Subject: Trenching and fertilizing machine for our orchard hire fleet

Hello,

We hire out machinery to fruit growers from a chain of depots. Members keep asking for one machine that cuts a trench along a tree row, lays fertilizer in it and closes it again in one pass. We want a self-propelled tracked machine with the operator walking beside it, and would take 300 a year.

The trench should be at least 250 mm wide and 350 mm deep, with the fertilizer at least 250 mm down. It should carry 100 kg of fertilizer. While digging it must be able to creep at 400 m an hour or slower. Between rows it should manage at least 2.5 km/h.

Our rows and gates allow 1.2 m of width. Boughs hang down to 1.4 m, and it must pass under them with the digging gear lifted. Empty, it may weigh up to 1,000 kg, because of our trailers. Growers leave machines on banks, so it has to stand on a 10 degree slope with the engine off.

Please use a 28 hp diesel with electric start and 12 V electrics, which our mechanics know. Hands must not reach moving parts through the fertilizer hopper (ISO 13857). One stop control within reach of the steering must cut both the engine and the fertilizer feed.

Expect hard use: a different operator every day, wet clay, stones, roots, fertilizer dust left in overnight, and a pressure washer afterwards. The digging teeth must be changeable with hand tools.

We can pay about 9,000 euros a machine. Above that, growers go on hiring a digger and a man with a shovel.

Regards,
Fleet purchasing

## Design

**What the ground asks for**

28 hp at 2200 r/min is about 90 N m. Two things want it: the tracks and the digging tool. For the tracks I take 8 kN of working weight, half on each, and a grip of 0.8. At 103 mm from the sprocket's axis to the track's cords, a track slips at 4000 × 0.8 × 0.103 = 330 N m. At that weight no more reaches the ground, so it is my travel load. The tool can meet a root or a stone at any moment, so its drive must carry all the engine gives.

The price settles the travel drive. Two hydrostatic motors would steer well and creep at any speed, but pumps, motors and cooler would eat too much of 9,000 euros. I use belts, a gearbox and hand levers. The engine is a horizontal single, lying low with its crankshaft across the machine. A multi-cylinder engine along the machine would need a bevel drive. With every shaft crosswise, two belts on the right side do the work from one five-groove pulley: two ribs to the gearbox, three to the tool.

**Creeping, walking and turning**

The gearbox has three forward gears and one reverse, each in high and low. With the 125 to 265 belt step, first low is 237:1 and third high 29:1. That gives 0.36 and 2.96 km/h.

In first low the engine could in theory put over 10 kN m on each sprocket. Gears for that would be huge, so I size them for track slip. The worst tooth is on the steering pinion: 330 / 3 / 0.0225 = 4.9 kN. With half as much again for shocks, on a 24 mm face of module 3, the root sees about 350 MPa. Case-hardened 16MnCr5 takes that: ISO 6336 allows some 850. A track wedged solid in first low is not covered. That stays open until a torque limiter sits behind the low gears.

Steering uses two sliding pinions, held by springs in dogs on the centre wheel. A lever first draws its pinion out of the 5 mm dogs, then pulls a drum brake beside that sprocket. The pinion is 37 long, so it stays across the final wheel through its 12 mm slide. To park, a hook on the deck swings in behind each lever at full brake.

The travel clutch is a dry plate inside the gearbox pulley. About 2.7 kN of spring force on two faces at 72 mm, with friction of 0.3, holds some 117 N m. The tracks slip in third high at 660 / 13.6 = 49 N m, and the pump adds 13.

**Getting a drive into a trench**

A digging chain reaches depth easily, but its pins work in wet grit, and hire machines don't get their chains adjusted. I prefer a wheel cutter. With its axis above ground it would have to be over 800 mm across, and lifted it would take up most of the height under the boughs. So the axis goes 90 mm below ground and the wheel shrinks to about 620 over the tips.

The drive must then come down inside the trench, through a narrow case between two cutter rings. In the case a 16-tooth pinion drives a 48-tooth wheel through four idlers, module 4. A roller chain would be cheaper there but needs tensioning. Belt and gears together make 6.72:1, so the cutter turns at 327 r/min with 605 N m at the engine's rated torque. The pinion's tooth then carries 202 / 0.032 = 6.3 kN, about 175 MPa on its 30 mm face, and about 205 at the engine's peak of 105 N m.

Each ring has eight blades, bent alternately out and in. They leave a strip roughly 97 mm wide under the case. A wear-steel share with an 84 mm sole undercuts it, and the fertilizer chute follows in the same track. The blades are forged in 42CrMo4, left and right hand. At 4,800 a year the dies pay, and the dies ask for draft on the edges. Two M10 bolts hold each one.

The share wears too, and welded to the case it would need a grinder and a welder. So share and sole are one weldment, and six of the blades' bolts hold it to a seat on the case. A full machine slips its tracks at 2 × 380 / 0.103 = 7.4 kN. With all of that on the sole's edge, the worst bolt carries 3.7 kN; an M10 of class 8.8 shears at some 28.

The case swings about the shaft that carries its pulley, so the belt keeps its length at any depth. A jockey roller on the belt's back engages the cutter.

**Lifting it, with the hopper on top**

A hopper on the chassis would need a flexible spout to a moving chute. I put it on the cutter's hood instead, with the auger directly beneath. The cost is that it tips 60 degrees forward when the tool rises, so a board leans over its mouth and stands upright then.

I estimate the tool and hood at 180 kg. With 100 kg of fertilizer, and all of it counted at the cutter's axis, lifting needs 280 × 9.81 × 0.736 = 2.0 kN m. A 50 mm cylinder at 100 bar pushes 19.6 kN on a lever of 172 mm at both ends of its stroke: 3.4 kN m. A check valve on its port holds the tool if a hose bursts.

The same load hangs behind the chassis. At the rear cross member it bends the two 60 × 40 × 4 rails with 3.7 kN m. The right one, nearer the tool, takes some 60 % of that, or 190 MPa standing still. That leaves too little for bumps, so a second tube under each rail brings it to about 65 MPa there. What the cylinder's push adds behind its foot must still be worked out.

**Making 300 a year**

At this number, press tools and injection moulds don't pay. Panels, hopper and hood are laser-cut and folded sheet, mostly 2 to 4 mm. The chassis is sawn box tube and plate, welded. Gearbox halves, housings, pulleys and track wheels are sand cast and machined, with 1.5 degrees of draft on the gearbox. Engine, tracks, bearings, brake plates, hydraulics and electrics are bought.

The battery, breakers and valve sit under the left deck, over a floor that shields them from the track. Wires leave the body at the rear through glands. Every control cable but the throttle's has a screw adjuster. The auger's lead crosses the pivot with slack.

The chassis gets its rollers and idlers first, then the closed gearbox, the tracks, the engine and the lift cylinder. The body frame comes down next. The tool follows from behind, then the belts, the hood, the panels and the hopper. For service, each idler slides 32 mm forward to free its track, and the engine slides 18 mm forward to free the front belt.

**Against the brief**

- Trench: met on geometry, 300 wide and 400 deep. Digging pace in clay is to be tested.
- Closing: to be tested. The hood drops the soil behind the chute, ahead of a flap.
- Fertilizer depth: to be tested. The chute's foot is 300 mm down, but its open back starts at 180. If any lies above 250, the roof must reach lower.
- 100 kg: not shown. The upright part holds 65 L and the taper 39 L, so only fertilizer of 0.96 kg a litre or more fits. The buyer must name his; a lighter one needs higher walls. Whether a full load stays in when lifted is to be tested.
- Speeds: met, 0.36 and 2.96 km/h for 0.4 and 2.5.
- Width: met, 1.03 of 1.2 m from the belt guard's bolts to the clutch knob. Height: met, 1.22 of 1.4 m with the tool up.
- Weight: I aimed at 750 kg, and the pieces add up to nearer 840. Within 1,000, to be weighed. A full machine also slips its tracks later, near 380 N m, which takes the worst tooth to about 400 MPa.
- 10 degree bank: to be tested. A full machine needs about 82 N m from each brake. Whether it tips backward there with the tool up must be worked out.
- Diesel, electric start and 12 V: met.
- Hopper guard: not shown. The auger's flights lie 125 mm below, and ISO 13857 asks for 120 under slots up to 20. The slots are a full 20, so they must shrink to leave a tolerance.
- Stop button: met. It shuts off the fuel and the auger's feed, but the cutter has no brake and runs down. How long the cutter and the tracks run on must be measured before release, and if anyone can be caught in that time, the engine's flywheel needs a brake.
- Teeth: met. The blades unbolt, and so does the share with its sole. Its bolts' heads end 24 mm from the case's middle and the cutter's ring begins at 85, which leaves a spanner 61 mm. For this work the raised tool needs a prop, not drawn yet.
- Washing and fertilizer dust: not shown. Switches and lamps, IP65 at best, need covers against a pressure washer; rust is to be tested.
- Price: not costed; that must come before release.

Other weak spots are mine too. The clutch cable moves 26 × sin 23° = 10 mm, and I expect to lose about 6 in stretch and bending. That leaves less than 2 mm of lift at the plate, to be tested. The pump sits on the gearbox's input shaft, so the tool lifts only with the clutch engaged. The cutter has no shear pin, so its gears must be checked for the torque at which the belt slips. No control stops the machine when the operator lets go: that need is missed. Before release it must get a hold-to-run lever beside the steering that works the stop circuit when let go, unless the tracks and the cutter are all out of drive. The cutter's own lever must move from the rear wall to within reach of it, so that one person can work both. Still to be worked out are the switches that tell when both drives are out, a place for the two levers clear of the steering levers' swing, a seat there for the cutter cable's pull of up to 800 N, and the cable's way to the jockey arm. The model has neither of these changes yet, and no flywheel brake.

design.py (build123d, millimetres) builds the pieces and their assembly, and ends with product, the parts list, where each made piece names the folder of its shop programs. Part 1 of 6:

FILE: design.py
"""Tracked orchard trenching and fertilizing machine, 28 hp diesel, with its tool raised.

x runs across to the machine's left from the middle between the tracks, y back from the nose, z up.
"""
import math
from fnmatch import fnmatch
from functools import cache
from typing import NamedTuple

from build123d import *


def polar(radius, angle, centre=(0, 0)):
    return centre[0] + radius * math.cos(math.radians(angle)), centre[1] + radius * math.sin(math.radians(angle))


def heading(a, b):
    return math.degrees(math.atan2(b[1] - a[1], b[0] - a[0]))


def circle_of(count, radius, first=0, centre=(0, 0)):
    return [polar(radius, first + 360 * k / count, centre) for k in range(count)]


# ---- Standard parts
CLEAR = {5: 5.5, 6: 6.6, 8: 9, 10: 11, 12: 13.5, 16: 17.5, 20: 22}  # ISO 273 clearance holes
PITCH = {5: 0.8, 6: 1, 8: 1.25, 10: 1.5, 12: 1.75, 14: 2, 16: 2, 20: 2.5}
HEXAGON = {5: (8, 3.5, 4.7, 6.2), 6: (10, 4, 5.2, 7), 8: (13, 5.3, 6.8, 9.2), 10: (16, 6.4, 8.4, 11.4), 12: (18, 7.5, 10.8, 14.4), 16: (24, 10, 14.8, 19.6), 20: (30, 12.5, 18, 23)}  # flats, head, nut, lock nut
BEARINGS = {6005: (25, 47, 12, 32), 6006: (30, 55, 13, 38), 6008: (40, 68, 15, 49), 6204: (20, 47, 14, 28.6), 6207: (35, 72, 17, 46.5),
            "NJ204": (20, 47, 14, 29.7), "NJ205": (25, 52, 15, 34.7)}  # bore, outside, width, inner ring
KEYS = {6: (6, 3.5, 2.8), 8: (7, 4, 3.3), 10: (8, 5, 3.3)}  # DIN 6885 by width: height, depth in shaft, depth in hub
CLINCH = {5: 6.4, 6: 8.75, 8: 10.5}  # holes for self-clinching nuts
KNOB_THREAD, PANEL_HOLE = 20, 16.3  # length on a lever; for M16 switches and glands
SEAT = 0.01  # a bearing's seat on a shaft is this much over size (k5)
TIGHT_SEAT = 46.98  # for the outer ring of a 6204 that turns (N7)
EDGE_BREAK = 0.3  # brushed onto the cut edges of the panels, before they are bent and painted
BEND_RELIEF = 10  # the longest edge of a notch at a bend's end

# ---- Tracks and running gear; pairs are (y, z)
TRACK_X, TRACK_W, TRACK_LINKS = 380, 180, 40
CARCASS, LUG_H, CORD, HORN_H, HORN_X = 20, 20, 11, 22, (14, 26)
AXLE, SPROCKET_R, SPROCKET_TEETH, SPROCKET_W = (205, 205), 92, 9, 22
ROLLER_R, ROLLER_PITCH, ROLLER_FIRST = 50, 312, 290
ROLLERS = [(ROLLER_FIRST + k * ROLLER_PITCH, CARCASS + LUG_H + ROLLER_R) for k in range(4)]
IDLER, IDLER_R = (1303, 215), 80
WHEEL_W, WHEEL_SEAT, WHEEL_SEAL, SPACER = 116, 34, (28, 47, 7), 7  # over the treads; middle to a bearing's shoulder; a lip seal outside each bearing
BEAM_IN, BEAM_T, BEAM_LOW, BEAM_TOP, GUIDE_T = 62, 5, 56, 185, 8
BEAM_WEB, BEAM_ENDS, GUIDE_Y, GUIDE_HOLES = (322, 1194), (264, 1256), (422, 1046), [(-40, 90), (40, 90)]
YOKE_Y, YOKE_H, TENSION_LUG_Y, STUD_L, IDLER_SLACK = 1190, 60, 1124, 110, 32  # the idler slides forward to take the track off
DRUM_FLOOR, DRUM_MOUTH, SPROCKET_HUB = 26, 52, 30  # from the middle of the teeth
DRUM_D, SLEEVE_X, HOUSING_X, AXLE_END = 110, 309, 318, 409  # brake drums inboard of the sprockets
HOUSING_D, HOUSING_FLANGE, HOUSING_BOLTS, SPIGOT_D, SPIGOT_L = 90, 14, circle_of(4, 57, 45), 84, 50
BRAKE_SCREWS, BRAKE_CAM, BRAKE_ARM = [polar(44, a) for a in (-90, -30, 30, 90)], (-38, 0), 55

# ---- Chassis
CROSS_Y, CROSS_HALF, TUBE, TUBE_WALL, RAIL_W = (660, 985), 440, 60, 4, 40
RAIL_X, RAIL_Z, RAIL_Y = (-233, 195), BEAM_TOP + TUBE, (262, 1495)
RAIL_TOP, TIE_Y = RAIL_Z + TUBE, (455, 1060)
U_BOLT_X, U_BOLT_R, SADDLE_T = (-270, 159, 231), 50, 12
BED_Y, BED_T, BED_EDGES, ENGINE_FEET_X, ENGINE_FOOT = (560, 1000), 12, (-48, 40), (-165, 10), 28
ENGINE_SLIDE, JACK_Z, JACK_L = (-18, 12), RAIL_TOP + 21, 45  # forward to fit the front belt, back to tighten it; two screws push the engine
BRACE_END = 1420  # a second tube doubles each rail's depth where the tool hangs on it
CRANK, TIMING_X, SOLENOID_AT = (758, 545), 100, (98, -20)  # the last from the crankshaft

# ---- Travel gearbox, 3 forward and 1 reverse times high and low; centres are (y, z) from the axle
GEARBOX_X, CASE_IN, CASE_WALL, CASE_PAD, CASE_FLANGE, CASE_DRAFT = -70, 95, 6, 120, 14, 1.5
SHAFT_HEX, HEX_PLAY, FACE, SHIFT, RANGE_SHIFT, STEER_SHIFT = 22, 0.2, 14, 16, 30, 12
HEX_CORNERS, HEX_FIT, WHEEL_HEX, HUB_HEX = 25, 0.1, 40, 30  # over the turned corners where gears slide; play of a hub that is clamped; the cutter's shaft
POINT_R, POINT_OVER, RIM_PRESS = 3.8, 1, 0.06  # the countersink in each gap that points the teeth, and its place outside the pitch circle; interference of a pressed rim
S5 = (0, 0)  # half axles
S4 = polar(90, 60)  # steering shaft
S3 = polar(111, 105, S4)  # range shaft
S2 = polar(100, 45, S3)  # countershaft
S1 = polar(85, 135, S2)  # input shaft
SR = polar(85, 135 - 2 * math.degrees(math.asin(25 / 85)), S2)  # reverse idler
SHORT_FORK, LONG_FORK, FORK_T, FORK_PLAY, ROD_D = 62, 100, 5, 0.3, 16
SHORT_NECK, LONG_NECK, NECK_W = 30, 38, FORK_T + 2 * FORK_PLAY  # the grooves in which the forks ride
RODS = {"first": (S1, SHORT_FORK, 190), "second": (S1, SHORT_FORK, 155), "range": (S3, LONG_FORK, 138), "left": (S4, LONG_FORK, 178), "right": (S4, LONG_FORK, 160)}
ROD_AT = {name: polar(reach, angle, shaft) for name, (shaft, reach, angle) in RODS.items()}
CASE_ROOM = [(*S5, 76), (*S4, 94), (*S2, 72), (*SR, 37), (*ROD_AT["second"], 20), (*ROD_AT["range"], 20)]
CASE_BOLTS = [(-69, -60), (35, -85), (117, -7), (158, 96), (170, 209), (151, 318), (72, 392), (-41, 376), (-88, 276), (-93, 163), (-92, 48)]  # evenly spaced round the flange
CASE_DOWELS, STAY_HOLE = [polar(92, 180), polar(88, 0, S2)], polar(130, -5, S4)
DOWEL_D, DOWEL_L, DIAMOND_D, DIAMOND_LAND, DIAMOND_W = 8, 24, 7.95, 2, 6.5  # one round dowel and one diamond pin
DIAMOND_SHANK, DIAMOND_COLLAR, DIAMOND_SEAT = 8.02, (11, 2), (12, 2.2)  # p6 in H7; diameter and height of the collar and of its seat
TUBE_BOLTS, PUMP_BOLTS, DETENT_U, DETENT_BOSS = circle_of(4, 40, 73, S1), circle_of(2, 40, 90, S1), 82, 75  # no notch of a rod reaches its seal
OIL_LEVEL, FILLER_Y, BREATHER, DRAIN_U, DRAIN_LOW = 215, 120, (105, 308), 32, -97  # the drain's boss lies under the sump
FILLER = (FILLER_Y, OIL_LEVEL + 8)  # filled until it runs out here
CLUTCH_TUBE_END, CLUTCH_TUBE_D, ROD_SEAL = -324, 64, (22, 3)  # the seal's lip is drawn free
STOP_BOSS, STOP_POST_L = polar(70, 169, S4), 36  # midway between the steering rods
FIRST_U, REVERSE_U, SECOND_U, LOW_U, THIRD_U, FINAL_U, DOG_H = -20, -52, 8, 24, 80, 28, 5  # places along the shafts, from the case's joint
DOG_D, NECK_L, PINION_L, CENTRE_W, THRUST_RING, STEER_FORK_T = 35, 13, 37, 20, (52, 3.5), 8
LOW_SPIGOT, THIRD_SPIGOT, REVERSE_SPIGOT, COLLAR_W, REVERSE_BUSH = 42, 33, 28, 6, (16, 18, 20)  # clusters are built up, so that a hob reaches each rim


class Gear(NamedTuple):
    module: float
    teeth: int
    face: float = FACE
    hub: tuple = (34, 0, 0)  # diameter, length below and above the teeth
    bore: float = SHAFT_HEX + HEX_PLAY
    key: int = 0
    hexagon: bool = True
    pointed: tuple = ()  # the ends, -1 and 1 along the shaft, by which it slides into mesh


FIRST_PINION, FIRST_WHEEL = Gear(2.5, 17, hub=(36, 10, 0), pointed=(-1, 1)), Gear(2.5, 51, hub=(34, 0, SECOND_U - FIRST_U - FACE), pointed=(-1,))
SECOND_PINION, SECOND_WHEEL = Gear(2.5, 25, hub=(36, 0, THIRD_U - SECOND_U - 2 * SHIFT - FACE), pointed=(-1,)), Gear(2.5, 43, hub=(34, 0, LOW_U - SECOND_U - FACE), pointed=(1,))
THIRD_PINION, THIRD_WHEEL = Gear(2.5, 34, bore=THIRD_SPIGOT, hexagon=False, pointed=(1,)), Gear(2.5, 34, hub=(34, 0, CASE_IN - THIRD_U - FACE / 2), pointed=(-1,))
LOW_PINION, LOW_WHEEL = Gear(2.5, 17, pointed=(1,)), Gear(2.5, 63, bore=LOW_SPIGOT, hexagon=False, pointed=(-1,))
HIGH_WHEEL = Gear(2.5, 46, hub=(52, THIRD_U - RANGE_SHIFT - LOW_U - FACE, 0), pointed=(1,))
REVERSE_BIG, REVERSE_SMALL = Gear(2.5, 23, bore=REVERSE_SPIGOT, hexagon=False, pointed=(1,)), Gear(2.5, 17)
CENTRE_PINION, CENTRE_WHEEL = Gear(3, 17, CENTRE_W), Gear(3, 57, CENTRE_W, (DOG_D, DOG_H, DOG_H), 24.97, hexagon=False)
STEERING_PINION, FINAL_WHEEL = Gear(3, 15, PINION_L, (DOG_D + 2 * SEAT, NECK_L, 0), 25.1, hexagon=False), Gear(3, 45, 24, (50, 8, 10), 35.03, 10, hexagon=False)
TOOL_PINION, TOOL_IDLER, TOOL_WHEEL = Gear(4, 16, 30, (33, 7, 0), SHAFT_HEX + HEX_FIT), Gear(4, 38, 30), Gear(4, 48, 30, (56, 7, 7), WHEEL_HEX + HEX_FIT)
BACKLASH = 0.2

# ---- Belts and main clutch
GROOVE_X, GROOVE_PITCH, ENGINE_PD, CLUTCH_PD, TOOL_PD, BELT_OVER = -434, 19, 125, 265, 280, 4.2  # B section, ISO 4183
FLYWHEEL_X, PULLEY_BOLTS = -405, circle_of(3, 28)
CLUTCH_X, DISC_T, PLATE_T, COVER_Z, COVER_T, RELEASE_Z, CLUTCH_LIFT = -421, 8, 14, 44, 6, 70, 3.2  # friction face, and heights above it
CLUTCH_SPRINGS, CLUTCH_PINS, COVER_BOLTS, SPRING_SEAT = circle_of(6, 68), circle_of(3, 72, 30), circle_of(6, 99), 18
DISC_HUB, DISC_SEAT, PLATE_BORE = (-1, 19), 25, 31  # the disc floats on its key, clear of the bearing and of the shaft's step
FORK_PIVOT_Y, FORK_L, RELEASE_T, CLUTCH_BRACKET_T = 100, 314, 12, 10
FORK_BACK, FORK_JAW, FORK_RELIEF, FORK_MOUTH = 100, 46, 40, -25  # from the shaft; the mouth is a direction
TENSION_PIVOT, TENSION_L, TENSION_ANGLE, TENSION_R, TENSION_X, TENSION_T = (1400, 395), 290, 153, 40, -446, 10
JOCKEY_SWING, TENSION_EAR = 22.5, 100  # let down, the jockey roller gives the rear belt 33 mm; it has room for 13 degrees more, which take up 39
TENSION_ROLLER, TENSION_EYE = polar(TENSION_L, TENSION_ANGLE, TENSION_PIVOT), polar(TENSION_EAR, 90 - JOCKEY_SWING / 2, TENSION_PIVOT)
GUARD_X, GUARD_T = -532, 1.5
GUARD_POSTS = [(520, 535), *circle_of(2, 91, 90, CRANK), (1255, 622), (1730, 420)]  # two keep the slack belt off the engine's pulley
GUARD = [(80, 372, 40), (1785, 372, 120), (1785, 722, 160), (1560, 722, 120), (1100, 668, 120), (80, 668, 80)]

# ---- Tool: lift, gear case and cutter. Pairs are (y, z) from the pivot with the tool down; the case's are (along, across)
TOOL_X, PIVOT, LIFT, ARM_ANGLE = -60, (1620, 560), 60, -62
IDLER_S = [TOOL_IDLER.module * ((TOOL_PINION.teeth + TOOL_IDLER.teeth) / 2 + k * TOOL_IDLER.teeth) for k in range(4)]
ARM_L = IDLER_S[-1] + TOOL_IDLER.module * (TOOL_IDLER.teeth + TOOL_WHEEL.teeth) / 2
ARM_IN, ARM_T, ARM_R, BAND_T, ARM_FLANGE, ARM_BOLT = 22, 8, (86, 108), 4, 24, 14
GASKET_T, GASKET_GAP, SHIM_T, SHARE_T, SHARE_BEVEL = 1.5, 1.15, 1, 10, 30
TRUNNION_D, TRUNNION_END, TOWER_T, TOWER_BOLTS = 60, -458, 12, [polar(54, a) for a in (60, 140, 220, 300)]
TRUNNION_BOLTS, TRUNNION_RIM, TRUNNION_T = circle_of(6, 62)[1:], 150, 16  # five bolts tie both trunnions together through posts in the case
TOWER_X = (RAIL_X[0] + RAIL_W / 2 + TOWER_T, RAIL_X[1] - RAIL_W / 2 - TOWER_T)  # inner faces
CUTTER_BOLTS, LUG_T, HOOD_HOLES = circle_of(6, 54, 30), 25, [(165, 150), (255, 152)]
RAM_CLOSED, RAM_R, RAM_ANGLE = 421, 199, -50
RAM_LOW, RAM_HIGH = (polar(RAM_R, ARM_ANGLE + RAM_ANGLE + a, PIVOT) for a in (0, LIFT))
RAM_BASE = polar(-RAM_CLOSED - 0.5, heading(RAM_LOW, RAM_HIGH), RAM_LOW)
RING_X, RING_T, HUB_X, BLADE_R, BLADE_T, BLADE_HOLES, BLADE_STATIONS = 95, 10, (64, 112), 190, 8, [(15, -25), (15, 25)], 8
CUTTER_SEAL, NOSE_D, SKIRT_L = (45, 65, 15), 76, 13  # the hub's skirt laps over the nose of the housing, and keeps soil off the seal
BLADE_ROOT, BLADE_BEND, BLADE_ANGLE, BLADE_TIP, BLADE_W = 54, 50, 55, 31, 85

# ---- Hood, auger and hopper
HOPPER_HALF, MOUTH_Y, MOUTH_Z, HOPPER_BAND, HOPPER_T, RIM = 460, (136, 611), 269, 150, 2, 20
HOOD_HALF, HOOD_T, AUGER, TROUGH_R, TROUGH_TOP, TROUGH_T = 200, 4, (sum(MOUTH_Y) / 2, -140), 48, -80, 3
THROAT_BOLTS, THROAT_Z, NECK, OUTLET, CAP_HALF = (-150, 0, 150), -102, 42, 30, 90
HOPPER_LIP = 12  # the end walls run on over the hood's sides, into the trough
GRID_Z, GRID_SLOT, GRID_BAR = 30, 20, 5  # ISO 13857: slots of 20, more than 120 over the flights
FLIGHT_R, FLIGHT_H, FLIGHT_T, FLIGHT_PITCH, FLIGHT_TURNS, FLIGHT_X, AUGER_HALF = 37.5, 15, 4, 60, 2.75, 20, 194
AUGER_BOLTS, END_PLATE_BOLTS, END_PLATE_T = [(a, b) for a in (-32, 32) for b in (-32, 32)], [polar(66, a) for a in (0, 180, 270)], 10  # UCF204
HOOD_ARC, HOOD_LOW = [(120, -420), (230, -315, 200), (540, -315, 200), (785, -440, 40), (785, -505)], -545  # it drops the soil behind the chute
HOOD_TUBE, FLAP_BOLTS, FLAP_Z, FLAP_LOW = (335, -270), (-170, -110, 110, 170), -487, -570
CHUTE_HALF, CHUTE_T, SHOE_T, SHOE_Z = 39, 3, 4, (-860, -560)  # as narrow as the share's sole; its mouth opens to the rear
CHUTE_FLOOR, CHUTE_ROOF = [(318, -172), (695, -549, 20), (695, SHOE_Z[0])], [(428, -172), (752, -496, 20), (752, -740)]
BOARD_ANGLE, BOARD_L, BOARD_SCREWS, CHEEK_L, CHEEK_SCREWS = 36, 215, (-380, 0, 380), 320, (150, 285)

# ---- Body
SKIN, FRAME_T, FRONT_T, WALL_T = 2, 3, 4, 3
BODY_LOW, DECK_Z, BONNET_Z, BODY_END = 347, 624, 760, 1490
RIGHT_X, BONNET_X, SIDE_X, CORNER_R, SHOULDER, SHOULDER_R = -416, 178, 452, 78, 50, 30
FLOOR_X, FLOOR_Z, MID_Y, FOOT_L = 220, BODY_LOW + FRAME_T, 450, 46
NOSE_MID, SLOT_Z, SLOT_PITCH, SLOT_L, SLOT_H = -123, 485, 68, 252, 33
LAMPS, LAMP_D, LAMP_HOLE, LAMP_SCREWS = [(NOSE_MID + s * 205, 681) for s in (-1, 1)], 100, 70, circle_of(2, 42, 90)
NOSE_HOLE, NOSE_SMALL_HOLES, CUT_OUT = (-351, 447, 68), [(-402, 487), (-402, 407)], (88, 393, 479)
SCREW_Z = (364, 604)
VENT_W, VENT_Y = 8, range(120, 430, 15)  # too narrow for a finger, and well ahead of the flywheel
NOSE_SCREWS = [(x, z) for x in (-403, NOSE_MID, 154) for z in SCREW_Z] + [(x, 744) for x in (-350, -168, NOSE_MID, 98)] + [(154, 502)]
FILLER_SCREWS, CONSOLE_SCREWS = [(154, 464), (137, 405)], [(x, z) for x in (205, 343) for z in SCREW_Z]
SIDE_SCREWS = [(y, z) for y in (127, 388, 650, 917) for z in SCREW_Z] + [(1462, z) for z in SCREW_Z]
LARGE_SIDE_SCREWS, CLIP_SCREW, COVER_SCREW = [(y, z) for y in (957, 1155) for z in (397, 515)], (258, 691), (68, 1030)
DECK_FRONT_SCREWS, DECK_INNER_SCREWS = [(202, 25), (350, 25)], [(199, y) for y in (709, 948, 1001, 1296)]
DECK_OUTER_SCREWS = [(430, y) for y in (105, 247, 425, 662, 914, 988, 1325)]
BONNET_SCREWS, WALL_SCREWS = [(y, 648) for y in (82, 560, 1440)], [(y, 742) for y in (90, 560, 980, 1440)]
VISOR_Y, EAR_Z, EAR_HOLES = (-62, 55), 622, [(-24, 693), (-24, 640)]
LID_X, LID_Y, LID_GAP, HINGE_Y, HINGE_HOLES = (-385, 30), (85, 935), 4, (250, 680), [(16, -20), (16, 20)]
LOCK_AT, LOCK_L, LOCK_CAM = (LID_X[0] + 28, 390), 16, 40  # the flywheel runs under this lid, so it takes a key
COVER_Y, COVER_GAP, COVER_LOW, COVER_HINGE, COVER_HINGE_Y, OPENING = (965, 1488), 4.2, 700, (-426, 756.2), (1060, 1400), (-375, 95, 1010, 1445)
SEAL_T, STAY_FOOT, STAY_HEAD_X, STAY_Y, STAY_STROKE = 6, (-345, 640), -156, 1427, 160  # under the rear cover
GLAND_AT = {"lamps": (162, 590), "switch": (275, 420), "auger": (-150, 540), "cutter": (1530, 660)}
CATCH_Y, CATCH_PIVOT, CATCH_HOLES, HANDLE_AT = 1040, (190, 655), [(-15.5, -7), (15.5, -7)], (40, 1330)
FRONT_GUARD, BRACKET_W, BRACKET_Z, BRACKET_BOLTS = [(SKIN + FRONT_T, 396), (SKIN + FRONT_T, 380), (88, 272), (88, 208)], 185, (208, 264), [(x, 240) for x in (-65, 0, 65)]
INTAKE_Y, EXHAUST_Y, PIPE_Z, MANIFOLD_X, CLEANER_AT, SILENCER_AT = 1110, 1250, 706, -300, (-474, 815), (-486, 1175, 776)

# ---- Controls
SLEEVE_D, SLEEVE_L, LUG_W, PIVOT_T, SHORT_LUG, LONG_LUG = 22, 29.6, 36, 12, 50, 100
GEAR_SWING = 18.3  # from second to third
GEAR_PIVOT, GEAR_LEAN, GEAR_NEUTRAL, GEAR_SELECT, LEVER_D, GEAR_LEVER_L = (303, 76, 440), -3, 7, 12, 14, 340
GATE_Z, GATE_X, GATE_Y, WINDOW = 646, (228, 398), (42, 150), (213, 392, 40, 140)
SHIFT_PLATE_T, SHIFT_BOLTS, ROD_SHORT, ROD_FLAT = 6, (-62, -30), 20, 58  # a rod ends short of the gear lever
STEER_X, STEER_Z, STEER_Y, STEER_LEAN, STEER_SWING, STEER_L, STEER_SLOT = 238, FLOOR_Z + SHORT_LUG, (282, 372), 3, 34, (320, 370), 415.8
CLUTCH_PIVOT, CLUTCH_CORNER_Y, CLUTCH_KNOB, CLUTCH_SWING, CLUTCH_ROD = (104, SKIN + FRONT_T + LONG_LUG, 424), -30, (466, -80, 392), 23, 16
RANGE_KNOB, KEY_AT, PILOT_AT, SWITCH_Y = (232, 686), (666, 686), (790, 686), 900
STOP_AT = (420, 672)  # the stop button is beside the steering levers
CABLE_ARM, STOP_T, STOP_REACH, CHEEK_T, TAB_X, TAB_Y = (26, 52), 8, 30, 10, 113, 146  # the cable and the start switch from the pivot; the plates on which the sheaths bear
ARM_HEEL, CABLE_GIVE = (63, 71), 2.5  # the clutch lever's rest stop, from the pivot; what its wire and sheath give under the springs' load
STEER_ARM = (22, 80)  # the dogs are out after 15 degrees; the brake's wire slides in its hole for 21, and is then drawn 16 more
HOOK_X, HOOK_T, HOOK_CLAW, HOOK_BACK, HOOK_SHIM = 438, 5, (37.5, 50), 20, 0.3  # parking hooks, which hold both steering levers at full brake
HOOK_PIVOTS = [(HOOK_X, y) for y in STEER_Y]
HOOK_SWINGS = [math.degrees(math.atan2(abs(y - pivot[1]), HOOK_X - x) - math.asin((HOOK_BACK + 7.1) / math.dist((x, y), pivot)))
               for (x, y), pivot in zip(DECK_OUTER_SCREWS[1:3], HOOK_PIVOTS)]  # out of use, each lies against the flange of the next deck bolt
REAR_PANEL = {"throttle": (400, 570), "dose": (400, 490)}
CUTTER_LEVER, CUTTER_SWING, CUTTER_TAIL, CUTTER_LEVER_HOLES = (330, BODY_END + 56, 410), 80, polar(42, 220), [(x, z) for x in (-24, 24) for z in (-35, 60)]
VALVE_AT, BATTERY_AT, FUSE_AT, REGULATOR_AT, CONTROLLER_AT, TANK_AT = (345, 1040), (322, 690), (330, 925), (330, 1190), (330, 1340), (-70, 372, 684)
BATTERY, FOOT_HOLES, STRAP_HOLES = (175, 278, 190), [(-50, 0), (50, 0)], [(0, -163), (0, 163)]
BATTERY_POSTS = [(-60, 105), (-60, -105)]  # plus, minus
TANK_BOLTS = [(TANK_AT[0] + s * 150, TANK_AT[2]) for s in (-1, 1)]


# ======== Sketches and features that many pieces use
SIDE, FRONT, TOP = Plane.YZ, Plane.XZ, Plane.XY  # sketch coordinates (y, z), (x, z) and (x, y)


def face_of(edges):
    face = Face(Wire(edges))
    return face if face.normal_at().Z > 0 else -face


def outline(*points):
    """A face through points (u, v), or (u, v, radius) for a rounded corner."""
    corners = []
    for before, point, after in zip(points[-1:] + points[:-1], points, points[1:] + points[:1]):
        here, radius = Vector(*point[:2]), point[2] if len(point) > 2 else 0
        back, on = (Vector(*before[:2]) - here).normalized(), (Vector(*after[:2]) - here).normalized()
        half = math.radians(back.get_angle(on)) / 2
        corners.append((here + back * (radius / math.tan(half)), here + (back + on).normalized() * (radius / math.sin(half) - radius), here + on * (radius / math.tan(half))) if radius else (here,))
    arcs = [Edge.make_three_point_arc(*c) for c in corners if len(c) == 3]
    return face_of(arcs + [Edge.make_line(a[-1], b[0]) for a, b in zip(corners, corners[1:] + corners[:1]) if (a[-1] - b[0]).length > 1e-6])


def window(u0, u1, v0, v1, radius=0):
    return outline((u0, v0, radius), (u1, v0, radius), (u1, v1, radius), (u0, v1, radius))


def discs(centres, d):
    return [Pos(*c) * face_of([Edge.make_circle(d / 2)]) for c in centres]


def normals(circles):
    """The outward direction of each straight of a band round circles (u, v, radius) that are listed anticlockwise."""
    return [heading(a, b) - math.degrees(math.acos((a[2] - b[2]) / math.dist(a[:2], b[:2]))) for a, b in zip(circles, circles[1:] + circles[:1])]


def band(circles, more=0):
    """The lines and arcs of a band drawn tight round the circles, each grown by more; one with a negative radius presses on its back."""
    edges, ways = [], normals(circles)
    for k, (u, v, r) in enumerate(circles):
        start, wrap, after = ways[k - 1], (ways[k] - ways[k - 1]) % 360 - 360 * (r < 0), circles[(k + 1) % len(circles)]
        edges.append(Edge.make_three_point_arc(*(polar(r + more, start + wrap * f, (u, v)) for f in (0, 0.5, 1))))
        edges.append(Edge.make_line(polar(r + more, ways[k], (u, v)), polar(after[2] + more, ways[k], after[:2])))
    return edges


def hull(circles, more=0):
    return face_of(band(circles, more))


def slot(a, b, width):
    return hull([(*a, width / 2), (*b, width / 2)])


def folded(points, thickness, radius=None):
    """The section of a bent sheet. The points run along one face, the metal lies to their left; a third number is that bend's inner radius."""
    ways = [(Vector(*b[:2]) - Vector(*a[:2])).normalized() for a, b in zip(points, points[1:])]
    near, far = [], []
    for point, into, out in zip(points, ways[:1] + ways, ways + ways[-1:]):
        turn = into.cross(out).Z
        inner = point[2] if len(point) > 2 else radius or thickness
        beside = Vector(*point[:2]) + (into + out).rotate(Axis.Z, 90) * (thickness / (1 + into.dot(out)))
        radii = (0, 0) if abs(turn) < 1e-9 else (inner + thickness, inner) if turn > 0 else (inner, inner + thickness)
        near.append((*point[:2], radii[0]))
        far.append((beside.X, beside.Y, radii[1]))
    return outline(*near, *far[::-1])


def spun(*points):
    """The half section (radius, z) of a turned piece."""
    return FRONT * outline(*points)


def steps(*lengths, edge=0.5):
    """One side of a half section from steps (diameter, z from, z to), upward, with a cone where they leave a gap; outer corners are broken by edge (negative in a bore)."""
    points, inward = [], math.copysign(1, edge)
    for k, (d, z0, z1) in enumerate(lengths):
        below, above = (inward * (d - lengths[n][0]) > 2.5 * abs(edge) if 0 <= n < len(lengths) else True for n in (k - 1, k + 1))
        points += [(d / 2 - edge, z0), (d / 2, z0 + abs(edge))] if below else [(d / 2, z0)]
        points += [(d / 2, z1 - abs(edge)), (d / 2 - edge, z1)] if above else [(d / 2, z1)]
    return points


def turned(outside, bore=(), edge=0.5):
    """The half section between the steps outside and those of the bore."""
    inside = steps(*bore, edge=-edge) if bore else [(0, outside[0][1]), (0, outside[-1][2])]
    return spun(*steps(*outside, edge=edge), *inside[::-1])


def pad(plane, faces, low, high, mode=Mode.ADD):
    """Extrudes faces drawn on the plane, between two heights above it."""
    extrude([plane.offset(low) * f for f in (faces if isinstance(faces, list) else [faces])], amount=high - low, dir=plane.z_dir, mode=mode)


def lengthwise(faces, front, rear, mode=Mode.ADD):
    """Extrudes faces drawn in (x, z) from one y to another."""
    pad(FRONT, faces, -rear, -front, mode)


def cut(plane, faces, low=-2000, high=2000):
    pad(plane, faces, low, high, Mode.SUBTRACT)


def blind(plane, centres, d, depth):
    """Tapped or reamed holes down from the plane, with the drill's point."""
    for centre in centres:
        place = plane.location * Pos(*centre)
        revolve(place * spun((0, 0), (d / 2, 0), (d / 2, -depth), (0, -depth - 0.18 * d)), Axis(place.position, plane.z_dir), mode=Mode.SUBTRACT)


def break_edges(sheet, thickness, edge, relief=0):
    """Breaks the outline and the openings of a sheet piece on both faces; screw holes and bend reliefs up to the given length stay as cut. With no edge, the piece is as the laser leaves it."""
    if edge:
        cuts = [f for f in sheet.faces() if 2 * f.area < thickness * sum(e.length for e in f.edges()) and any(abs(e.length - thickness) < 0.01 for e in f.edges())]
        skin = {e for f in sheet.faces() if f not in cuts for e in f.edges()}
        chamfer([e for f in cuts for e in f.edges() if e in skin and e.length > relief and not (e.is_closed and 2 * e.radius <= PANEL_HOLE + 0.01)], edge)


def key_seat(d, width, length, z):
    """The seat of a DIN 6885 A key on the +x side of a shaft, with its middle at z."""
    cut(SIDE, slot((0, z - (length - width) / 2), (0, z + (length - width) / 2), width), d / 2 - KEYS[width][1], d)


def keyway(d, width):
    cut(TOP, window(0, d / 2 + KEYS[width][2], -width / 2, width / 2))


def hexagon(flats, angle=0):
    return outline(*circle_of(6, flats / math.sqrt(3), angle))


def across(x, y=0, z=0, way=1, turn=0):
    """Places a piece with its z across the machine (to the left if way is 1), and its x turned from +y toward +z."""
    return Plane((x, y, z), (0, *polar(1, turn)), (way, 0, 0)).location


def facing(point, way, x_dir=None):
    return (Plane(point, x_dir, way) if x_dir else Plane(origin=point, z_dir=way)).location


def moved(points, by):
    return [(u + by[0], v + by[1]) for u, v in points]


FLIP = Rot(180, 0, 0)
GEARBOX = across(GEARBOX_X, *AXLE)
TOOL = Pos(TOOL_X, *PIVOT) * Rot(LIFT, 0, 0)
ARM = TOOL * across(0, turn=ARM_ANGLE)
INPUT = moved([S1], AXLE)[0]


# ======== Standard parts
@cache
def make_bolt(d, length):
    flats, head = HEXAGON[d][:2]
    with BuildPart() as bolt:
        pad(TOP, hexagon(flats), 0, head)
        pad(TOP, discs([(0, 0)], d), -length, 0)
    return bolt.part


@cache
def make_flange_bolt(d, length):
    flats, head, flange, rim = {6: (10, 6.6, 14.2, 1.1), 8: (13, 8.1, 18, 1.2), 10: (15, 9.2, 22.3, 1.5), 12: (16, 11.5, 26.6, 1.8)}[d]
    with BuildPart() as bolt:
        revolve(spun((0, -length), (d / 2, -length), (d / 2, 0), (flange / 2, 0), (flange / 2, rim), (flats / 2 - 0.5, 2.2 * rim), (0, 2.2 * rim)))
        pad(TOP, hexagon(flats), rim, head)
    return bolt.part


@cache
def make_socket_screw(d, length, head_d, head_h, socket, dome=0):
    with BuildPart() as screw:
        revolve(spun((0, -length), (d / 2, -length), (d / 2, 0), (head_d / 2, 0), (head_d / 2, 0.3 * head_h if dome else head_h), (head_d / 2 - dome - 0.5, head_h), (0, head_h)))
        cut(TOP, hexagon(socket), 0.45 * head_h, head_h)
    return screw.part


@cache
def make_shoulder_screw(d, length):
    thread, thread_l, head_d, head_h, socket = {8: (6, 11, 13, 5.5, 4), 10: (8, 13, 16, 7, 5), 12: (10, 16, 18, 8, 6), 16: (12, 18, 24, 10, 8)}[d]
    with BuildPart() as screw:
        revolve(turned([(thread, -thread_l, 0), (d - 0.03, 0, length), (head_d, length, length + head_h)], edge=0.2))
        cut(TOP, hexagon(socket), length + head_h / 2)
    return screw.part


def make_set_screw():
    with BuildPart() as screw:
        revolve(spun((0, -6), (2, -6), (3, -5), (3, 0), (0, 0)))
        cut(TOP, hexagon(3), -2.5, 0)
    return screw.part


@cache
def make_nut(d, locking=False):
    flats, _, high, collar = HEXAGON[d]
    with BuildPart() as nut:
        pad(TOP, hexagon(flats), 0, high)
        if locking:
            pad(TOP, discs([(0, 0)], 0.9 * flats), high, collar)
        cut(TOP, discs([(0, 0)], d))
    return nut.part


@cache
def make_clinch_nut(d):
    outside, high = {5: (8.7, 2), 6: (11, 4), 8: (12.7, 5.5)}[d]
    with BuildPart() as nut:
        revolve(turned([(CLINCH[d], -0.9, 0), (outside, 0, high)], [(d, -0.9, high)], 0.1))
    return nut.part


def make_adjuster():
    """A hollow M8 screw that takes a control cable's sheath, with its lock nut on z = 0."""
    with BuildPart() as adjuster:
        pad(TOP, discs([(0, 0)], 8), -STOP_T, 14)
        pad(TOP, hexagon(13), 0, 4)
        pad(TOP, hexagon(10), 14, 26)
        cut(TOP, discs([(0, 0)], 5.2))
    return adjuster.part


def make_gland():
    with BuildPart() as gland:
        revolve(spun((3.5, -8), (8, -8), (8, 5.5), (10.5, 5.5), (10.5, 25, 4), (3.5, 25)))
        pad(TOP, hexagon(19), 0, 3.5)
        cut(TOP, discs([(0, 0)], 7))
    return gland.part


@cache
def make_ring(bore, outside, high):
    """A plain ring: washer, bush, bearing ring, the room of a coil spring."""
    with BuildPart() as ring:
        pad(TOP, discs([(0, 0)], outside), 0, high)
        cut(TOP, discs([(0, 0)], bore))
    return ring.part


@cache
def make_pin(d, length):
    with BuildPart() as pin:
        revolve(turned([(d, 0, length)]))
    return pin.part


def make_diamond_pin():
    """Its round shank is pressed in up to the collar, which the left half traps. Its head bears on two lands along y, so the second hole may lie 0.1 off along x."""
    r, land, seat = DIAMOND_D / 2, DIAMOND_LAND / 2, -DIAMOND_SEAT[1]
    neck = seat + DIAMOND_COLLAR[1]
    with BuildPart() as pin:
        revolve(turned([(DIAMOND_SHANK, -DOWEL_L / 2, seat), (DIAMOND_COLLAR[0], seat, neck), (DIAMOND_D, neck, DOWEL_L / 2)]))
        cut(TOP, [outline((s * land, r), (s * DIAMOND_W / 2, 0), (s * land, -r), (s * DOWEL_D, -r), (s * DOWEL_D, r)) for s in (-1, 1)], neck, DOWEL_L)
    return pin.part


def make_stud():
    with BuildPart() as stud:
        pad(TOP, discs([(0, 0)], 20), -STUD_L, 0)
    return stud.part


def make_inner_ring(number):
    bore, _, width, race = BEARINGS[number]
    return make_ring(bore, race, width)


@cache
def make_outer_ring(number):
    _, outside, width, race = BEARINGS[number]
    with BuildPart() as ring:  # with its balls and recessed seals
        revolve(turned([(outside, 0, width)], [(outside - 7, 0, 0.5), (race + 0.1, 0.5, width - 0.5), (outside - 7, width - 0.5, width)], 0.2))
    return ring.part


def make_taper_cup():
    with BuildPart() as cup:  # 30207
        revolve(spun((29.5, 0), (36, 0), (36, 15), (33.5, 15)))
    return cup.part


def make_taper_cone():
    with BuildPart() as cone:
        revolve(spun((17.5, 1.25), (29.75, 1.25), (33.4, 15), (25, 18.25), (17.5, 18.25)))
    return cone.part


@cache
def make_lip_seal(bore, outside, width):
    r, rim = bore / 2, outside / 2
    with BuildPart() as seal:
        revolve(spun((r + 1.5, 0), (rim, 0), (rim, width), (rim - 2, width), (rim - 2, 2), (r + 2.5, 2), (r + 2.5, 0.9 * width), (r + 1.5, 0.9 * width), (r, 0.7 * width), (r + 1.5, 2)))
    return seal.part


@cache
def make_key(width, length):
    with BuildPart() as key:
        with BuildSketch():
            SlotOverall(length, width)
        extrude(amount=KEYS[width][0])
        chamfer(key.faces().sort_by(Axis.Z)[0].edges() + key.faces().sort_by(Axis.Z)[-1].edges(), width / 20)
    return key.part


@cache
def make_circlip(groove, thickness, width, lug):
    with BuildPart() as clip:
        pad(TOP, discs([(0, 0.2 * width)], groove + 1.6 * width) + [window(-6, 6, -groove / 2 - lug, 0, 1)], 0, thickness)
        cut(TOP, discs([(0, 0)], groove) + [window(-1.8, 1.8, -groove, 0)] + discs([(s * 3.9, 1.6 - groove / 2 - lug) for s in (-1, 1)], 2))
    return clip.part


def make_bore_circlip(groove, thickness, width, lug):
    with BuildPart() as clip:
        pad(TOP, discs([(0, 0)], groove), 0, thickness)
        cut(TOP, discs([(0, -0.2 * width)], groove - 1.6 * width))
        pad(TOP, window(-11, 11, 2 - groove / 2, lug - groove / 2 + 2, 1), 0, thickness)
        cut(TOP, [window(-5, 5, -groove, 0)] + discs([(s * 8, 6 - groove / 2) for s in (-1, 1)], 2.5))
    return clip.part


def make_plunger():
    with BuildPart() as plunger:
        revolve(turned([(10, -23, 0)]))
        cut(TOP, hexagon(5), -23, -19)
        cut(TOP, discs([(0, 0)], 6.1), -8, 0)
    return plunger.part


def make_plunger_ball():
    with BuildPart() as ball:
        with Locations((0, 0, -1)):
            Sphere(3)
    return ball.part


def make_plug(vent=0):
    with BuildPart() as plug:
        revolve(turned([(16, -12, 0), (21, 0, 3 + vent)]))
        cut(TOP, hexagon(8), vent - 4.5)
    return plug.part


def make_taper_plug():
    with BuildPart() as plug:
        revolve(turned([(16, -10, 0)]))
        cut(TOP, hexagon(8), -5)
    return plug.part


@cache
def make_end_washer(bore, outside):
    with BuildPart() as washer:
        pad(TOP, discs([(0, 0)], outside), 0, 5)
        cut(TOP, discs([(0, 0)], bore))
    return washer.part


def make_large_end_washer():
    return make_end_washer(CLEAR[12], 46)


def make_small_end_washer():
    return make_end_washer(CLEAR[8], 28)


@cache
def sleeve(bore, outside, length):
    with BuildPart() as tube:
        revolve(turned([(outside, 0, length)], [(bore, 0, length)]))
    return tube.part


# ======== Tracks and running gear
TRACK_WHEELS = [(*AXLE, SPROCKET_R), (*ROLLERS[0], ROLLER_R), (*ROLLERS[-1], ROLLER_R), (*IDLER, IDLER_R)]
SPROCKET_PHASE = 180  # a tooth points forward


def track_stations(shift):
    """A plane on the track's cords for each link: x across, z outward. Link 0 lies on the sprocket's foremost tooth."""
    edges = band(TRACK_WHEELS, CORD)
    total = sum(e.length for e in edges)
    first = math.radians((SPROCKET_PHASE - normals(TRACK_WHEELS)[-1]) % 360) * (SPROCKET_R + CORD)
    planes = []
    for k in range(TRACK_LINKS):
        run, n = (first + (k + shift) * total / TRACK_LINKS) % total, 0
        while run > edges[n].length:
            run, n = run - edges[n].length, n + 1
        at, way = edges[n] @ (run / edges[n].length), edges[n] % (run / edges[n].length)
        planes.append(Plane((0, at.X, at.Y), (1, 0, 0), (0, way.Y, -way.X)))
    return planes


def make_track():
    root, tip = CARCASS - CORD - 5, CARCASS - CORD + LUG_H - 0.1
    with BuildPart() as lug:
        loft([TOP.offset(root) * outline((8, -22), (38, -33), (88, -24), (88, 26), (8, 26)), TOP.offset(tip) * outline((21, -12), (40, -19), (80, -12), (80, 14), (21, 14))], ruled=True)
    with BuildPart() as horns:
        for side in (-1, 1):
            pad(SIDE, outline((-19, -CORD + 5), (-8, -CORD - HORN_H), (8, -CORD - HORN_H), (19, -CORD + 5)), *sorted(side * x for x in HORN_X))
    with BuildPart() as track:
        pad(SIDE, hull(TRACK_WHEELS, CARCASS), -TRACK_W / 2, TRACK_W / 2)
        cut(SIDE, hull(TRACK_WHEELS))
        add([p.location * lug.part for p in track_stations(0.25)] + [p.location * mirror(lug.part, SIDE, mode=Mode.PRIVATE) for p in track_stations(0.75)])
        add([p.location * horns.part for p in track_stations(0.5)])
        extrude([p.offset(-CORD - 8) * window(-13, 13, -17, 17) for p in track_stations(0)], amount=CORD + 14, mode=Mode.SUBTRACT)  # pockets between the forged cores
        pad(SIDE, hull(TRACK_WHEELS, CARCASS + LUG_H - 0.01), -TRACK_W, TRACK_W, Mode.INTERSECT)
    return track.part


def wheel(radius):
    """Two treads either side of the track's horns, and a seat for a 6204 and a seal in each end."""
    half, waist, horn = WHEEL_W / 2, radius - HORN_H - 1.5, HORN_X[1] + 2
    with BuildPart() as part:
        bore = steps((TIGHT_SEAT, -half, -WHEEL_SEAT), (40, -WHEEL_SEAT, WHEEL_SEAT), (TIGHT_SEAT, WHEEL_SEAT, half), edge=-0.5)
        revolve(spun(*steps((2 * radius, -half, -horn), (2 * waist, -horn, horn), (2 * radius, horn, half), edge=2), *bore[::-1]))
    return part.part


def make_roller():
    return wheel(ROLLER_R)


def make_idler():
    """Dished on both sides."""
    half = WHEEL_W / 2
    with BuildPart() as idler:
        add(wheel(IDLER_R))
        for s in (-1, 1):
            revolve(spun((30, s * half), (32, s * 6, 4), (47, s * 6, 4), (49, s * 36, 4), (69, s * 37, 4), (71, s * half)), mode=Mode.SUBTRACT)
    return idler.part


def make_wheel_axle():
    """Its bolts clamp each inner ring between a shoulder and a spacer."""
    journal = 20 + SEAT
    with BuildPart() as axle:
        revolve(turned([(journal, -BEAM_IN, -WHEEL_SEAT), (25, -WHEEL_SEAT, WHEEL_SEAT), (journal, WHEEL_SEAT, BEAM_IN)], edge=0.5))
        for end in (TOP.offset(BEAM_IN), Plane.YX.offset(BEAM_IN)):
            blind(end, [(0, 0)], 12, 27)
    return axle.part


def make_bearing_spacer():
    return sleeve(20.1, 28, SPACER)


def make_wheel_spacer():
    """The lip seal runs on it."""
    return sleeve(20.1, WHEEL_SEAL[0], BEAM_IN - WHEEL_SEAT - BEARINGS[6204][2])


def sprocket_outline():
    tooth = [(SPROCKET_R - 0.4, -9, 3), (SPROCKET_R + 14.5, -4, 3), (SPROCKET_R + 14.5, 4, 3), (SPROCKET_R - 0.4, 9, 3), (SPROCKET_R + 0.4, 20, 30)]
    return outline(*[(*polar(r, a + 360 * k / SPROCKET_TEETH), fillet_r) for k in range(SPROCKET_TEETH) for r, a, fillet_r in tooth])


def make_sprocket():
    """The brake drum is cast on its inner side."""
    rim, drum, floor = SPROCKET_W / 2, DRUM_D / 2, -DRUM_FLOOR
    with BuildPart() as sprocket:
        pad(TOP, sprocket_outline(), -rim, rim)
        revolve(spun((0, floor), (drum, floor), (drum, -DRUM_MOUTH), (drum + 7, -DRUM_MOUTH), (drum + 9, -rim), (drum + 9, rim), (33, rim), (31, SPROCKET_HUB), (0, SPROCKET_HUB)))
        revolve(spun((0, floor), *steps((35.08, floor, SPROCKET_HUB), edge=-0.5), (0, SPROCKET_HUB)), mode=Mode.SUBTRACT)
        keyway(35, 10)
    return sprocket.part


def housing_length(side):
    return HOUSING_X - CASE_PAD - side * GEARBOX_X


def axle_housing(side):
    end = housing_length(side)
    seat = end - (HOUSING_X - SLEEVE_X) - BEARINGS[6207][2]
    with BuildPart() as housing:
        outside = [(SPIGOT_D - 0.05, -SPIGOT_L, 0), (140, 0, HOUSING_FLANGE), (HOUSING_D, HOUSING_FLANGE, end)]
        revolve(turned(outside, [(72, -SPIGOT_L, 17 - SPIGOT_L), (64, 17 - SPIGOT_L, seat), (72, seat, end)]))
        revolve(spun((40, end - 30), (HOUSING_D / 2, end - 30), (52, end - 20), (52, end), (40, end)))  # carries the brake
        cut(TOP, discs(HOUSING_BOLTS, CLEAR[10]), -1, HOUSING_FLANGE + 1)
        blind(TOP.offset(end), BRAKE_SCREWS, 6, 13)
    return housing.part


def make_left_axle_housing():
    return axle_housing(1)


def make_right_axle_housing():
    return axle_housing(-1)


def half_axle_keys(side):
    return [(35, 10, 36, FINAL_U + 21), (35, 10, 50, AXLE_END - side * GEARBOX_X - 28)]


def half_axle(side):
    """z counts from the gearbox's joint."""
    start, end = FINAL_U + 0.5, AXLE_END - side * GEARBOX_X
    shoulders = CASE_PAD - SPIGOT_L + 17, SLEEVE_X - 17 - side * GEARBOX_X
    with BuildPart() as axle:
        revolve(turned([(35 + SEAT, start, shoulders[0]), (45, *shoulders), (35 + SEAT, shoulders[1], end)]))
        for seat in half_axle_keys(side):
            key_seat(*seat)
        for face in (TOP.offset(end), Plane.YX.offset(-start)):
            blind(face, [(0, 0)], 12, 26)
    return axle.part


def make_left_half_axle():
    return half_axle(1)


def make_right_half_axle():
    return half_axle(-1)


def make_seal_sleeve():
    return sleeve(35.1, 45, TRACK_X - DRUM_FLOOR - SLEEVE_X)


def make_brake_plate():
    with BuildPart() as brake:
        revolve(spun((26, 0), (52, 0), (52, 5), (63, 5), (63, 8), (26, 8)))
        cut(TOP, [window(-70, -27, -12, 12), window(-70, -20, -70, 70)], 0, 5)  # room for the arm
        revolve(spun((36, 13), (DRUM_D / 2 - 0.4, 13), (DRUM_D / 2 - 0.4, 33), (50, 33), (50, 25), (36, 25)))  # shoes
        cut(TOP, window(-70, 70, -5.2, 5.2), 12, 34)
        pad(TOP, discs([(-BRAKE_CAM[0] + 4, 0)], 14), 8, 27)  # anchor pin
        pad(TOP, [window(10, 18, *sorted((s * 53, s * 65))) for s in (-1, 1)], -3, 8)  # a stop for the cable's sheath, for either hand
        cut(SIDE, discs([(s * 59, 2.6) for s in (-1, 1)], 5.2), 5, 25)
        cut(TOP, discs([BRAKE_CAM], 12.1), 0, 9)
        cut(TOP, discs([BRAKE_CAM], 13), 9, 34)
        cut(TOP, discs(BRAKE_SCREWS, CLEAR[6]), 0, 8)
        cut(TOP, discs(BRAKE_SCREWS, 14), 8, 34)
    return brake.part


def make_brake_arm(way):
    with BuildPart() as arm:
        pad(TOP, hull([(0, 0, 10), (*polar(BRAKE_ARM, way * 105), 6)]), 0.6, 4.6)
        pad(TOP, discs([(0, 0)], 12), 4.6, 26)
        cut(TOP, discs([polar(BRAKE_ARM, way * 105)], 5))
    return arm.part


def make_u_bolt():
    with BuildPart() as bolt:
        with BuildLine():
            Line((0, 74, U_BOLT_R), (0, 0, U_BOLT_R))
            ThreePointArc((0, 0, U_BOLT_R), (0, -U_BOLT_R, 0), (0, 0, -U_BOLT_R))
            Line((0, 0, -U_BOLT_R), (0, 74, -U_BOLT_R))
        sweep(FRONT.offset(-74) * discs([(0, U_BOLT_R)], 10)[0])
    return bolt.part


# ======== Chassis
def make_track_beam():
    out, bend = BEAM_IN + BEAM_T, BEAM_TOP - BEAM_T - 8
    with BuildPart() as beam:
        lengthwise(folded([(out, BEAM_LOW), (out, BEAM_TOP), (-out, BEAM_TOP), (-out, BEAM_LOW)], BEAM_T, 8), *BEAM_ENDS)
        for end, web in zip(BEAM_ENDS, BEAM_WEB):
            cut(SIDE, outline((end, BEAM_LOW + 55), (web, bend - 4), (web, BEAM_TOP), (end, BEAM_TOP)))
        cut(SIDE, discs(ROLLERS, CLEAR[12]) + discs([p for y in GUIDE_Y for p in moved(GUIDE_HOLES, (y, 0))], CLEAR[8]))
    return beam.part


def make_track_guide():
    with BuildPart() as guide:
        pad(SIDE, outline((-58, 104, 4), (-58, 58, 4), (-40, 45, 10), (40, 45, 10), (58, 58, 4), (58, 104, 4)), 0, GUIDE_T)
        cut(SIDE, discs(GUIDE_HOLES, 8))
    return guide.part


def make_idler_yoke():
    out = BEAM_IN + BEAM_T
    with BuildPart() as yoke:
        pad(TOP, folded([(-out, IDLER[0] + 26), (-out, YOKE_Y), (out, YOKE_Y), (out, IDLER[0] + 26)], BEAM_T, 8), -YOKE_H / 2, YOKE_H / 2)
        cut(SIDE, discs([(IDLER[0], 0)], CLEAR[12]))
    return yoke.part


def make_idler_plate():
    """The idler's axle bolt clamps in its slot, so that the stud only pushes."""
    y, z = IDLER
    with BuildPart() as plate:
        pad(SIDE, outline((y - 160, 126, 8), (y - 85, 126, 20), (y + 32, z - 26, 8), (y + 32, z + 26, 8), (y - 35, z + 28, 25), (y - 160, 168, 8)), 0, BEAM_T)
        cut(SIDE, slot((y - IDLER_SLACK, z), (y + 60, z), CLEAR[12]))
    return plate.part


def make_tension_lug():
    with BuildPart() as lug:
        pad(FRONT, outline((-48, BEAM_TOP - IDLER[1]), (48, BEAM_TOP - IDLER[1]), (22, 26, 10), (-22, 26, 10)), -12, 0)
        cut(FRONT, discs([(0, 0)], CLEAR[20]))
    return lug.part


@cache
def box_tube(width, high, length):
    """Along z from 0, width along x."""
    with BuildPart() as tube:
        pad(TOP, window(-width / 2, width / 2, -high / 2, high / 2, 6), 0, length)
        cut(TOP, window(TUBE_WALL - width / 2, width / 2 - TUBE_WALL, TUBE_WALL - high / 2, high / 2 - TUBE_WALL, 6 - TUBE_WALL))
    return tube.part


def make_cross_member():
    return box_tube(TUBE, TUBE, 2 * CROSS_HALF)


def make_frame_tie():
    return box_tube(TUBE, TUBE, RAIL_X[1] - RAIL_X[0] - RAIL_W)


FOOT_Y = (MID_Y + FOOT_L - 16, BODY_END - FOOT_L + 16)


def make_frame_rail():
    with BuildPart() as rail:
        add(box_tube(RAIL_W, TUBE, RAIL_Y[1] - RAIL_Y[0]))
        feet = [(0, y - RAIL_Y[0]) for y in FOOT_Y]
        cut(FRONT, discs(feet, CLEAR[10]))
        cut(FRONT, discs(feet, 16.25), -TUBE, 0)
    return rail.part


def make_front_brace():
    return box_tube(RAIL_W, TUBE, CROSS_Y[1] - CROSS_Y[0] - TUBE)


def make_rear_brace():
    """Its end is mitred, so that the rail's stiffness runs out gently; y points down."""
    length = BRACE_END - CROSS_Y[1] - TUBE / 2
    with BuildPart() as brace:
        add(box_tube(RAIL_W, TUBE, length))
        cut(SIDE, outline((-TUBE / 2, length), (TUBE / 2, length - TUBE), (TUBE / 2, length)))
    return brace.part


def make_rail_sleeve():
    """It keeps a body bolt from crushing the rail."""
    return make_ring(12, 16, TUBE - TUBE_WALL)


def saddle(rail_x, bolts_x, x0, x1):
    with BuildPart() as plate:
        pad(FRONT, window(x0 - rail_x, x1 - rail_x, AXLE[1] - U_BOLT_R - 18, RAIL_TOP - 12, 6), 0, SADDLE_T)
        cut(FRONT, discs([(x - rail_x, AXLE[1] + s * U_BOLT_R) for x in bolts_x for s in (-1, 1)], CLEAR[10]))
    return plate.part

def make_left_saddle():
    return saddle(RAIL_X[1], U_BOLT_X[1:], U_BOLT_X[1] - 18, U_BOLT_X[2] + 18)


def make_right_saddle():
    return saddle(RAIL_X[0], U_BOLT_X[:1], U_BOLT_X[0] - 15, RAIL_X[0] + RAIL_W / 2)


def make_gearbox_stay():
    hole, back = moved([STAY_HOLE], AXLE)[0], TIE_Y[0] - TUBE / 2
    with BuildPart() as stay:
        pad(SIDE, outline((hole[0] - 17, hole[1] - 17, 12), (back, RAIL_Z + 7), (back, RAIL_TOP - 7), (hole[0] - 17, hole[1] + 17, 12)), 0, 8)
        cut(SIDE, discs([hole], CLEAR[10]))
    return stay.part


def make_engine_bed():
    with BuildPart() as bed:
        pad(TOP, window(RAIL_X[0] - 8, RAIL_X[1] + 8, *BED_EDGES, 6), 0, BED_T)
        cut(TOP, [slot(*((x, y) for y in ENGINE_SLIDE), CLEAR[16]) for x in ENGINE_FEET_X])
    return bed.part


def make_jack_lug():
    """The screw's axis is at the origin."""
    with BuildPart() as lug:
        pad(TOP, outline((-25, RAIL_TOP - JACK_Z), (25, RAIL_TOP - JACK_Z), (14, 13, 8), (-14, 13, 8)), 0, BED_T)
        cut(TOP, discs([(0, 0)], 12))
    return lug.part


def make_tower():
    foot = RAIL_Z + 7 - PIVOT[1]
    with BuildPart() as tower:
        pad(SIDE, hull([(-300, foot + 14, 14), (RAIL_Y[1] - PIVOT[0] - 16, foot + 14, 14), (0, 0, 74)]), 0, TOWER_T)
        cut(SIDE, discs([(0, 0)], 76.4) + discs(TOWER_BOLTS, 10) + [window(0, 100, -31, 31)])
    return tower.part


def make_ram_foot():
    y, pin = TIE_Y[1] + TUBE / 2, RAM_BASE
    with BuildPart() as foot:
        pad(SIDE, outline((y - 45, RAIL_TOP), (y - 45, RAIL_TOP + 14, 6), (pin[0] + 10, pin[1] + 26, 20), (pin[0] + 25, pin[1] - 2, 20), (pin[0] + 12, pin[1] - 25, 15), (y, RAIL_Z + 24), (y, RAIL_TOP)), -LUG_T / 2, LUG_T / 2)
        cut(SIDE, discs([pin], 25.3))
    return foot.part


def make_pivot_housing():
    with BuildPart() as housing:
        revolve(turned([(76, 0, TOWER_T), (136, TOWER_T, TOWER_T + 12), (80, TOWER_T + 12, 40)], [(65, 0, 40)]))
        cut(TOP, discs(TOWER_BOLTS, CLEAR[10]))
    return housing.part


# ======== Gears
def teeth(gear):
    """Involute teeth at 20 degrees, the first on +x."""
    pitch = gear.module * gear.teeth / 2
    base, tip, root = pitch * math.cos(math.radians(20)), pitch + gear.module, pitch - 1.25 * gear.module
    involute = lambda r: math.degrees(math.tan(a := math.acos(min(1, base / r))) - a)
    half = lambda r: math.degrees((math.pi * gear.module / 2 - BACKLASH) / 2 / pitch) + involute(pitch) - involute(r)
    low, step, edges = max(base, root), 360 / gear.teeth, []
    blend = math.degrees(0.27 * gear.module / root) * (base - root > 0.6 * gear.module)  # the hob's fillet shows on a pinion
    for a in (k * step for k in range(gear.teeth)):
        for s in (-1, 1):
            edges.append(Edge.make_three_point_arc(*(polar(r, a + s * half(r)) for r in (low, 0.55 * low + 0.45 * tip, tip))))
            if blend:
                edges.append(Edge.make_three_point_arc(*(polar(r, a + s * (half(low) + k * blend)) for r, k in ((root, 1), (0.6 * root + 0.4 * low, 0.22), (low, 0)))))
            elif root < base:
                edges.append(Edge.make_line(polar(root, a + s * half(low)), polar(low, a + s * half(low))))
        edges += [Edge.make_line(polar(tip, a - half(tip)), polar(tip, a + half(tip))), Edge.make_line(polar(root, a + half(low) + blend), polar(root, a + step - half(low) - blend))]
    return face_of(edges)


def meshing(gear, centre, phase, other, other_centre):
    """The angle of the other gear's first tooth, if it is to mesh with a gear whose first tooth lies at phase."""
    line = heading(centre, other_centre)
    return (line + 180 - 180 / other.teeth + (line - phase) * gear.teeth / other.teeth) % (360 / other.teeth)


# How far each shaft and gear stands turned, worked back from the sprockets
S4_TURN = meshing(FINAL_WHEEL, S5, SPROCKET_PHASE, STEERING_PINION, S4)
S3_TURN = meshing(CENTRE_WHEEL, S4, S4_TURN, CENTRE_PINION, S3)
S2_TURN = meshing(LOW_WHEEL, S3, S3_TURN, LOW_PINION, S2)
S1_TURN = meshing(SECOND_WHEEL, S2, S2_TURN, SECOND_PINION, S1)
HIGH_TURN = meshing(THIRD_WHEEL, S2, S2_TURN, HIGH_WHEEL, S3)
THIRD_TURN = meshing(THIRD_WHEEL, S2, S2_TURN, THIRD_PINION, S1)
FIRST_TURN = meshing(FIRST_WHEEL, S2, S2_TURN, FIRST_PINION, S1)
SR_TURN = meshing(FIRST_WHEEL, S2, S2_TURN, REVERSE_SMALL, SR)
REVERSE_TURN = meshing(FIRST_PINION, S1, FIRST_TURN, REVERSE_BIG, SR)
HEX_TURN = {"first": S1_TURN - FIRST_TURN, "third": S1_TURN - THIRD_TURN, "high": S3_TURN - HIGH_TURN}
TOOL_GEARS = [(TOOL_PINION, (0, 0)), *((TOOL_IDLER, (s, 0)) for s in IDLER_S), (TOOL_WHEEL, (ARM_L, 0))]
TOOL_TURNS = [0]
for driver, follower in zip(TOOL_GEARS, TOOL_GEARS[1:]):
    TOOL_TURNS.append(meshing(*driver, TOOL_TURNS[-1], *follower))


def tooth_gaps(gear):
    return circle_of(gear.teeth, gear.module * gear.teeth / 2 + POINT_OVER, 180 / gear.teeth)


def gear_blank(gear):
    """The teeth lie about z = 0."""
    d, below, above = gear.hub
    with BuildPart() as blank:
        pad(TOP, teeth(gear), -gear.face / 2, gear.face / 2)
        for end in gear.pointed:
            with Locations(*((*gap, end * (gear.face - POINT_R) / 2) for gap in tooth_gaps(gear))):
                Cone(0, POINT_R, POINT_R, rotation=(90 - 90 * end, 0, 0), mode=Mode.SUBTRACT)
        if below or above:
            pad(TOP, discs([(0, 0)], d), -gear.face / 2 - below, gear.face / 2 + above)
    return blank.part


def hexagon_gear(gear, turn=0):
    with BuildPart() as part:
        add(gear_blank(gear))
        cut(TOP, hexagon(gear.bore, turn))
    return part.part


def bored_gear(gear):
    with BuildPart() as part:
        add(gear_blank(gear))
        cut(TOP, discs([(0, 0)], gear.bore))
        if gear.key:
            keyway(round(gear.bore), gear.key)
    return part.part


def fork_groove(d, top):
    revolve(spun((d / 2, top), (d / 2, top - NECK_W), (30, top - NECK_W), (30, top)), mode=Mode.SUBTRACT)


def make_first_pinion():
    with BuildPart() as pinion:
        add(hexagon_gear(FIRST_PINION, HEX_TURN["first"]))
        fork_groove(SHORT_NECK, -FACE / 2)
    return pinion.part


def make_first_wheel():
    return hexagon_gear(FIRST_WHEEL)


def make_second_slider():
    """The third pinion is pressed on against its collar."""
    collar = FACE / 2 + SECOND_PINION.hub[2]
    with BuildPart() as slider:
        add(gear_blank(SECOND_PINION))
        pad(TOP, discs([(0, 0)], THIRD_SPIGOT + RIM_PRESS), collar, collar + FACE)
        fork_groove(SHORT_NECK, collar - COLLAR_W)
        cut(TOP, hexagon(SECOND_PINION.bore))
    return slider.part


def make_third_pinion():
    return bored_gear(THIRD_PINION)


def make_second_wheel():
    return hexagon_gear(SECOND_WHEEL)


def make_third_wheel():
    return hexagon_gear(THIRD_WHEEL)


def make_low_pinion():
    return hexagon_gear(LOW_PINION)
